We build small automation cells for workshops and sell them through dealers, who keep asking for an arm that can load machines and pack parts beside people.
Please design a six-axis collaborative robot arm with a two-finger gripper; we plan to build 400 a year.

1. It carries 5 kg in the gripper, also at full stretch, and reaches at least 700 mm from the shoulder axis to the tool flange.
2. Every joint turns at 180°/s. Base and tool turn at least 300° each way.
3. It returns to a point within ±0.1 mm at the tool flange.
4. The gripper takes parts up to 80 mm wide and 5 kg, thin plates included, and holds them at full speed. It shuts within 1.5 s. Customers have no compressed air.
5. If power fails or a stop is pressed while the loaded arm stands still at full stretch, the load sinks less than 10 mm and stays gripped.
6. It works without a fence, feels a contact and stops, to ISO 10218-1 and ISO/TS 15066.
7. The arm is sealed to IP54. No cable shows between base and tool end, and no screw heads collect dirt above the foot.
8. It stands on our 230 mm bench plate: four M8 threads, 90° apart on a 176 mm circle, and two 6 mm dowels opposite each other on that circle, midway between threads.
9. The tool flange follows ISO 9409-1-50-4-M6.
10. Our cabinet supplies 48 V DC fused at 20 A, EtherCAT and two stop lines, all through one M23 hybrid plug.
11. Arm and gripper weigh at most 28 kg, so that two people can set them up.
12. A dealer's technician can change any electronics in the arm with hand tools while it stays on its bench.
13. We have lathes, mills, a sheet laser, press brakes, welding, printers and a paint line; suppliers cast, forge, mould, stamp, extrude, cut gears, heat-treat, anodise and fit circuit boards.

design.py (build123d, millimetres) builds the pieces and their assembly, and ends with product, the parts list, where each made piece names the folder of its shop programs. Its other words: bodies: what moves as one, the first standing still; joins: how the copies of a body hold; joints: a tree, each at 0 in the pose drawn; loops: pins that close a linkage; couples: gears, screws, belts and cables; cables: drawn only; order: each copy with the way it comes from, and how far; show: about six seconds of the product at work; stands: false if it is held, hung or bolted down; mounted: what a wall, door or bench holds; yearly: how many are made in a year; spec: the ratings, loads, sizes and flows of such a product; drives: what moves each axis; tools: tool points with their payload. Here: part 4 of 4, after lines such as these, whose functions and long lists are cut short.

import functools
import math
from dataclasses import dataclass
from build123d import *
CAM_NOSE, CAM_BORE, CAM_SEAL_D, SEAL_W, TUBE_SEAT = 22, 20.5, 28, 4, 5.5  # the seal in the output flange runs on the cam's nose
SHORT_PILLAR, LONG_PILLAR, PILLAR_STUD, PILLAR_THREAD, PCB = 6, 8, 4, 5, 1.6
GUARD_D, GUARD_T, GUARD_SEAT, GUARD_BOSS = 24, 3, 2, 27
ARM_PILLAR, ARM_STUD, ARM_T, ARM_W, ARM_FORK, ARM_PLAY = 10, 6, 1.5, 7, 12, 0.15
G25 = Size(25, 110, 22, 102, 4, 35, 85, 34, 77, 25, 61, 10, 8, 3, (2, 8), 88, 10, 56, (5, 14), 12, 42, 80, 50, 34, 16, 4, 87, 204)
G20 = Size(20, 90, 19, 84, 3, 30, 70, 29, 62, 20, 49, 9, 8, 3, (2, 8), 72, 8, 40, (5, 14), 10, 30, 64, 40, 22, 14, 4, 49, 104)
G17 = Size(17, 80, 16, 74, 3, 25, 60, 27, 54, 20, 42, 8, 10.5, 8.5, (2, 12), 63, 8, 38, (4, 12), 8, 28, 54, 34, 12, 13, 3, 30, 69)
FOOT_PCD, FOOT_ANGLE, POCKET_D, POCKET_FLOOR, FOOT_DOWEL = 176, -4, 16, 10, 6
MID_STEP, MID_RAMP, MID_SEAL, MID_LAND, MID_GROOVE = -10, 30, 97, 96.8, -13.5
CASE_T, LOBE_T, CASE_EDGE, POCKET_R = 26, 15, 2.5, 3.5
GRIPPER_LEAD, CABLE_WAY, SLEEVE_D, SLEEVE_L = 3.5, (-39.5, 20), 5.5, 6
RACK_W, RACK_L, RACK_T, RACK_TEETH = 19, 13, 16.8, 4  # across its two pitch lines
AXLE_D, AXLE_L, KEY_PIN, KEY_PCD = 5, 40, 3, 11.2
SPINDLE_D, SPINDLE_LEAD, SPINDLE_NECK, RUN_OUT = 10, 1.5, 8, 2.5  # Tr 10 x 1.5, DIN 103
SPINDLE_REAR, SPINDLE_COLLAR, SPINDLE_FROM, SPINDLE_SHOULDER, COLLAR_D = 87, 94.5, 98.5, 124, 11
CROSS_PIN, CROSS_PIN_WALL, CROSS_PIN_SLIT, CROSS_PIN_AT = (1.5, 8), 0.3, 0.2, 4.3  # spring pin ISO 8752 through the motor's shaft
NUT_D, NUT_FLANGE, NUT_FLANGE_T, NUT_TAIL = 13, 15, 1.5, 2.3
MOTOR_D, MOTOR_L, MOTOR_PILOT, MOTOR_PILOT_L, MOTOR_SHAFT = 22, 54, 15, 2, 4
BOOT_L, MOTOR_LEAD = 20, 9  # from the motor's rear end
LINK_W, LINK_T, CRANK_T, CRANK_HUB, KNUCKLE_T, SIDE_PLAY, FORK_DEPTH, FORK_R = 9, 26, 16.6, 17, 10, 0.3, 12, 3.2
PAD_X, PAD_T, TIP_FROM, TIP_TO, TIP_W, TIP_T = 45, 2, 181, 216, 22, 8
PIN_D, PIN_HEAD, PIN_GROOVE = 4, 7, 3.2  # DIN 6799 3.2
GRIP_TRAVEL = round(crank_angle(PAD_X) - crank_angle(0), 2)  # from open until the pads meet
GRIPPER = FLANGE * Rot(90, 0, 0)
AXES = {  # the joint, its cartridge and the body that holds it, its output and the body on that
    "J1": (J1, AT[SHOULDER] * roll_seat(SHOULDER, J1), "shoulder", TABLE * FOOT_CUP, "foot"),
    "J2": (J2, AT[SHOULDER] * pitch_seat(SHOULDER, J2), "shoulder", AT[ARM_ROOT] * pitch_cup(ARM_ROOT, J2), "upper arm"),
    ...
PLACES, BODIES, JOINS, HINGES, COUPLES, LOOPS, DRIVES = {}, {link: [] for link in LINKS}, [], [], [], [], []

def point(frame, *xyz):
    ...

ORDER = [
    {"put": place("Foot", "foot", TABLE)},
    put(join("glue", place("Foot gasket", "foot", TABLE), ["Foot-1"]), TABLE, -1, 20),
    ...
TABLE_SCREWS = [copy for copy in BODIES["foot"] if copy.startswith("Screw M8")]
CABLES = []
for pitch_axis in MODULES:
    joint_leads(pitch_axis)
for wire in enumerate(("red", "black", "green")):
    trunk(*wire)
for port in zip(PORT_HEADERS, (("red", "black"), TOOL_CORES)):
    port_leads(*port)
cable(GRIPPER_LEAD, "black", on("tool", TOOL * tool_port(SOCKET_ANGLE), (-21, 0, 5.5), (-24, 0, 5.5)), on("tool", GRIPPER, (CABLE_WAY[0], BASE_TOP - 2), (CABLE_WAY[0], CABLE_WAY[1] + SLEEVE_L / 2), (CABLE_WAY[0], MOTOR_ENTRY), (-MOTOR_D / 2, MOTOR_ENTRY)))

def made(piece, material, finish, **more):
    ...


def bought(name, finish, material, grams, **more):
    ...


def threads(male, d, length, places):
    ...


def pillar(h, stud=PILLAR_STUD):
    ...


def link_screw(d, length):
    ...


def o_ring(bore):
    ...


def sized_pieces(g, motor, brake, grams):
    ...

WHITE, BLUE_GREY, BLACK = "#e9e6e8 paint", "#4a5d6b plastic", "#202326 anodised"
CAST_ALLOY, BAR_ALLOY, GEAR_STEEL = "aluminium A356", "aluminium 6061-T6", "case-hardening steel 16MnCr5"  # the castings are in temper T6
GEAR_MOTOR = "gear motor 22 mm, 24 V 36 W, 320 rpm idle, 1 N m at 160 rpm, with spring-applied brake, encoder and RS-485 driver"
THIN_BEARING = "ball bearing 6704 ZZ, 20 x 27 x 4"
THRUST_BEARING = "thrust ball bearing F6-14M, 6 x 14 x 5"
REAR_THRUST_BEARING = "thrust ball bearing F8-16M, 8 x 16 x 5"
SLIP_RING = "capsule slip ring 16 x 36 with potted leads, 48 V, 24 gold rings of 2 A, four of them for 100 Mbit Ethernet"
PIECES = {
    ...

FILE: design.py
    "Arm O-ring": o_ring(MID_SEAL),
    **made("Dark ring", "rubber EPDM", "black rubber"),
    **sized_pieces(G25, "1.63 N m rated at 3000 rpm; at peak 750 W, 2.8 N m, 21 A", "2 N m", (95, 490, 380, 190, 160, 560, 350, 340, 560)),
    **sized_pieces(G20, "0.77 N m rated at 3000 rpm; at peak 400 W, 1.5 N m, 12 A", "1 N m", (70, 260, 215, 125, 80, 240, 160, 120, 300)),
    **sized_pieces(G17, "0.42 N m rated at 3000 rpm; at peak 200 W, 1 N m, 8 A", "0.6 N m", (58, 178, 145, 80, 42, 97, 80, 38, 185)),
    "Bearing inner ring": {"bought": "BEARING 6805"},
    "Bearing outer ring": {"bought": "BEARING 6805"},
    "Shaft seal": bought("lip seal 30 x 37 x 4", "black rubber", "rubber NBR", 2),
    "Cam seal": bought(f"lip seal {CAM_NOSE} x {CAM_SEAL_D} x {SEAL_W}", "black rubber", "rubber NBR", 1.5),
    "Wave spring": bought("wave washer 32.5 x 36.4 x 0.3 for a 37 mm bearing seat, 3 high when free", "blackened steel", "spring steel", 0.5, flexible=True),
    "Circlip": bought("circlip DIN 471 25 x 1.2", "blackened steel", "spring steel", 2, flexible=True),
    **made("Bearing spacer", "steel C45", "blackened steel"), **made("Motor encoder hub", "aluminium 7075-T6", "aluminium"), **made("Output encoder hub", "aluminium 7075-T6", "aluminium"),
    "Tail bearing inner ring": bought(THIN_BEARING, "steel", "bearing steel 100Cr6", 2.4),
    "Tail bearing outer ring": bought(THIN_BEARING, "steel", "bearing steel 100Cr6", 3.5),
    "Hub set screw": {"bought": "ISO4026 M2.5x4"},
    "Lead bush": bought("slit insulating bush 6.8 x 8 x 7", "white plastic", "PA6", 0.1),
    **made("Lead guide", "PA12", "white plastic"), **made("Torque arm", "stainless steel 304", "stainless steel"),
    "Slip ring case": bought(SLIP_RING, "black plastic", "PBT-GF30", 9),
    "Slip ring core": bought(SLIP_RING, "black plastic", "PBT-GF30", 5),
    "Torque arm pillar": pillar(ARM_PILLAR, ARM_STUD),
    "Tool grommet": bought(f"slit grommet {GUARD_D} x {GUARD_T} for three cables", "black rubber", "rubber NBR", 1.6),
    "Front cable guard": bought("cable guard ring 18 x 24 x 3", "black rubber", "rubber NBR", 0.7),
    "Rear cable guard": bought("cable guard ring 17 x 24 x 1, self-adhesive", "black rubber", "rubber NBR", 0.3),
    "Motor encoder ring": bought("incremental magnetic encoder ring 30 x 44", "blackened steel", "stainless steel 430", 9),
    "Output encoder ring": bought("absolute magnetic encoder ring 30 x 44, 19 bit", "blackened steel", "stainless steel 430", 9),
    "Encoder reader": bought("encoder reader board with three heads and a non-volatile turn counter, 5 V, SPI at 3.3 V levels", "black plastic", "FR4", 8),
    "Short pillar": pillar(SHORT_PILLAR),
    "Long pillar": pillar(LONG_PILLAR),
    **made("Drive board", "FR4", "green"),
    "Power socket": bought("board socket XT30PW-M, 2 poles, 15 A, 30 A peak", "yellow plastic", "PA6", 1.2),
    "Power plug": bought("cable plug XT30U-F, 2 poles, 15 A, 30 A peak", "yellow plastic", "PA6", 1),
    **made("Shoulder heat plate", BAR_ALLOY, "aluminium"), **made("Heat plate", BAR_ALLOY, "aluminium"),
    "Gap pad": bought("thermal gap pad 19 x 14 x 2, 5 W/m K, insulating, self-adhesive", "grey rubber", "silicone", 2.5),
    "Heat plate screw": {"bought": "ISO7380 M3x10"},
    "Trunk grommet": bought("slit grommet for three cables and a 19 mm hole", "black rubber", "rubber NBR", 1.3),
    "Trunk tie": bought("screw-on cable saddle M3 with its tie", "white plastic", "PA6", 0.3),
    "Motor socket": bought("board socket MR30PW-M, 3 poles, 15 A, 30 A peak", "yellow plastic", "PA6", 1.6),
    "Motor plug": bought("cable plug MR30-FB, 3 poles, 15 A, 30 A peak", "yellow plastic", "PA6", 1.4),
    "Base connector": bought("hybrid panel connector M23 with an M20 x 1.5 stub, 48 V 30 A, Ethernet and two stop lines, IP67, with potted leads", "chrome", "brass C360", 45, threads=threads(True, 20, 12, [Location()])),
    **made("Tool housing", BAR_ALLOY, "aluminium"), **made("Tool flange", "aluminium 7075-T6", "aluminium"),
    "Tool board": bought("tool I/O board, Ethernet node with RS-485, 48 V to 24 V 2 A", "green plastic", "FR4", 8),
    "Tool socket": bought("panel socket M8, 8 poles, 24 V 1.5 A", "chrome", "brass C360", 4, threads=threads(True, 8, 10, [Location()])),
    "Guiding button": bought("push button M8, 24 V, IP67", "dark grey paint", "stainless steel 304", 4, threads=threads(True, 8, 10, [Location()])),
    "Tool plug": bought("angled plug M8, 8 poles, 24 V 1.5 A", "chrome", "zinc", 9),
    **made("Gripper coupling", BAR_ALLOY, "aluminium"), **made("Gripper base", BAR_ALLOY, BLACK),
    **made("Upper case", BAR_ALLOY, BLACK), **made("Lower case", BAR_ALLOY, BLACK), **made("Gear frame", BAR_ALLOY, BLACK), **made("Thrust plate", BAR_ALLOY, BLACK),

    **made("Lead screw", "steel C45", "blackened steel", threads=threads(True, SPINDLE_D, SPINDLE_SHOULDER - SPINDLE_FROM, [Pos(0, 0, SPINDLE_SHOULDER)])),
    **made("Lead nut", "phosphor bronze", "bronze", threads=threads(False, SPINDLE_D, NUT_TAIL + RACK_L + NUT_FLANGE_T, [Pos(0, 0, RACK_L / 2 + NUT_FLANGE_T)])),
    **made("Rack", GEAR_STEEL, "blackened steel"), **made("Pinion", GEAR_STEEL, "blackened steel"),
    **made("Crank", "aluminium 7075-T6", "aluminium"), **made("Push rod", BAR_ALLOY, BLACK), **made("Finger link", BAR_ALLOY, BLACK),
    **made("Finger", BAR_ALLOY, "aluminium"), **made("Fingertip", BAR_ALLOY, "aluminium"), **made("Finger pad", "rubber NBR", "black rubber"),
    "Long pin": bought(f"ground hinge pin {PIN_D} x {2 * CASE_T} with head and clip groove", "stainless steel", "stainless steel 420", 5.7),
    "Short pin": bought(f"ground hinge pin {PIN_D} x {LINK_T} with head and clip groove", "stainless steel", "stainless steel 420", 3.1),
    "Gripper motor": bought(GEAR_MOTOR, "steel", "steel C45", 95),
    "Gripper motor shaft": bought(GEAR_MOTOR, "steel", "steel C45", 2),
    "Spindle bearing inner ring": {"bought": "BEARING 684"},
    "Spindle bearing outer ring": {"bought": "BEARING 684"},
    "Thrust washer": bought(THRUST_BEARING, "steel", "bearing steel 100Cr6", 1.3),
    "Thrust race": bought(THRUST_BEARING, "steel", "bearing steel 100Cr6", 2.2),
    "Rear thrust washer": bought(REAR_THRUST_BEARING, "steel", "bearing steel 100Cr6", 1.5),
    "Rear thrust race": bought(REAR_THRUST_BEARING, "steel", "bearing steel 100Cr6", 2.5),
    "Nut ring": bought("snap ring SW 13 x 1 for shafts", "blackened steel", "spring steel", 0.4, flexible=True),
    "Spring pin": bought("slotted spring pin ISO 8752, %g x %d" % CROSS_PIN, "blackened steel", "spring steel", 0.07, flexible=True),
    "Motor boot": bought(f"rubber end cap {MOTOR_D} x {BOOT_L}, pierced for the lead", "black rubber", "rubber NBR", 2.5),
    "Cable sleeve": bought(f"cable sleeve {GRIPPER_LEAD} x {SLEEVE_D} x {SLEEVE_L}", "black rubber", "rubber NBR", 0.1),
    "Wheel axle": {"bought": f"ISO2338 {AXLE_D}x{AXLE_L}"},
    "E-clip": {"bought": "DIN6799 3.2", "flexible": True},
    "Head plug M2.5": bought("rubber plug 4.9 x 1.4", "black rubber", "rubber NBR", 0.03),
    "Head plug M3": bought("rubber plug 6.1 x 1.9", "black rubber", "rubber NBR", 0.07),
    "Head plug M4": bought("rubber plug 7.6 x 4.4", "black rubber", "rubber NBR", 0.24),
    "Board screw": {"bought": "ISO7380 M3x6"},
    "Seam screw": {"bought": "ISO10642 M4x10"},
    **{name: {"bought": name.replace("Screw", "ISO4762").replace("Dowel", "ISO2338")} for name in PLACES if name.startswith(("Screw ", "Dowel "))},
    **{"Screw M%dx%d" % g.link_screw: link_screw(*g.link_screw) for g in (G25, G17)},
}

product = {
    "name": "Six-axis collaborative robot arm with two-finger gripper",
    "yearly": 400,
    "pieces": PIECES,
    "bodies": BODIES,
    "joins": JOINS,
    "joints": sorted(HINGES, key=lambda joint: joint["name"] not in AXES),
    "couples": COUPLES,
    "loops": LOOPS,
    # The ratings are the gears' own, for their nominal life; they may bear a mean load of 140, 64 and 51 N m.
    "drives": DRIVES,
    "tools": [{"on": "Upper case-1", "at": point(GRIPPER, 0, (TIP_FROM + TIP_TO) / 2, 0), "payload_kg": 5}],
    # 48 V: from the cabinet, where it is isolated from the mains and fused at 20 A, through the base connector; 4 A in usual
    #   work and 25 A in peaks, on a 2 mm2 PTFE pair. Each drive passes it on between two XT30 sockets, one wire to a pole, and
    #   it ends on the tool board, after ten rings a pole of J6's slip ring. Braking energy goes into the cabinet's 52 V shunt
    #   regulator, which lies on the arm's side of fuse and contactors; a suppressor diode on each drive takes the spikes.
    # Stop: two lines of 48 V 3 mA, one through each contact of the cabinet's stop relay, run with the bus to every drive.
    #   Without the first the gate drivers sleep and the brakes' common feed is open; without the second the bridges, that
    #   feed and each brake's own switch are off. Neither needs the controller, which only reads them through 100 k, or the
    #   48 V to fall. The contactors open after them.
    # 5 V 1 A: from a step-down converter on each drive, for its two encoder readers and the gates of its brake switches.
    #   A regulator makes 3.3 V 0.35 A of it for the logic. The readers keep their count of turns without power.
    # 24 V 2 A: from the tool board, for the guiding button and the tool socket. All eight poles of that are wired; the
    #   gripper's cable brings 24 V and the RS-485 pair to its motor, which has driver, encoder and brake built in.
    # Shoulder drive: J2 and J1, 12 A rated and 21 A peak each. Elbow drive: J3 and J4, 12 A peak. Wrist drive: J5 and J6, 8 A peak.
    #   Each motor has a bridge of 100 V 4 milliohm MOSFETs, an MR30 plug and three 1.3 mm2 wires; each brake (0.2 A, held at
    #   half) a low-side switch and a twin lead; each reader an SPI input and a six-core lead. The small leads end in JST SH
    #   plugs: 2 poles for a brake, 6 for the pitch joint's reader and 7 for the roll joint's. At 12 A a bridge loses 3.5 W,
    #   and the logic 2.5 W: through the heat plate that is 30 K over the casting.
    # Bus: four cores of EtherCAT and the two stop lines in one cable with latching JST GH plugs, which fit no other socket,
    #   from the base connector through the three drives. The four cores go on through the slip ring to the tool board.
    "cables": CABLES,
    "order": ORDER,
    "show": [
        {"move": {"J1": -50, "J2": 2, "J3": 170, "J4": -32, "J5": -107, "J6": -60}, "seconds": 1.8},
        {"move": {"grip": GRIP_TRAVEL}, "seconds": 0.7},
        {"move": {"J1": -110, "J2": 25, "J3": 165, "J5": -135, "J6": 0}, "seconds": 0.9},
        {"move": {"J1": -170, "J2": 2, "J3": 170, "J5": -107, "J6": 60}, "seconds": 0.9},
        {"move": {"grip": 0}, "seconds": 0.7},
        {"move": {axis: 0 for axis in AXES}, "seconds": 1.6},
    ],
    "stands": False,
    "mounted": ["Foot-1", *TABLE_SCREWS],
    # The arm weighs 23 kg and the gripper 1 kg. IP54 is the arm's: the gripper's linkage and pinions lie open
    "spec": {"grams": 24000, "volts": 48, "watts": 180, "ip": 54, "mates": [["Tool flange-1", "PCD 50"], ["Foot-1", f"PCD {FOOT_PCD}"]]},
}
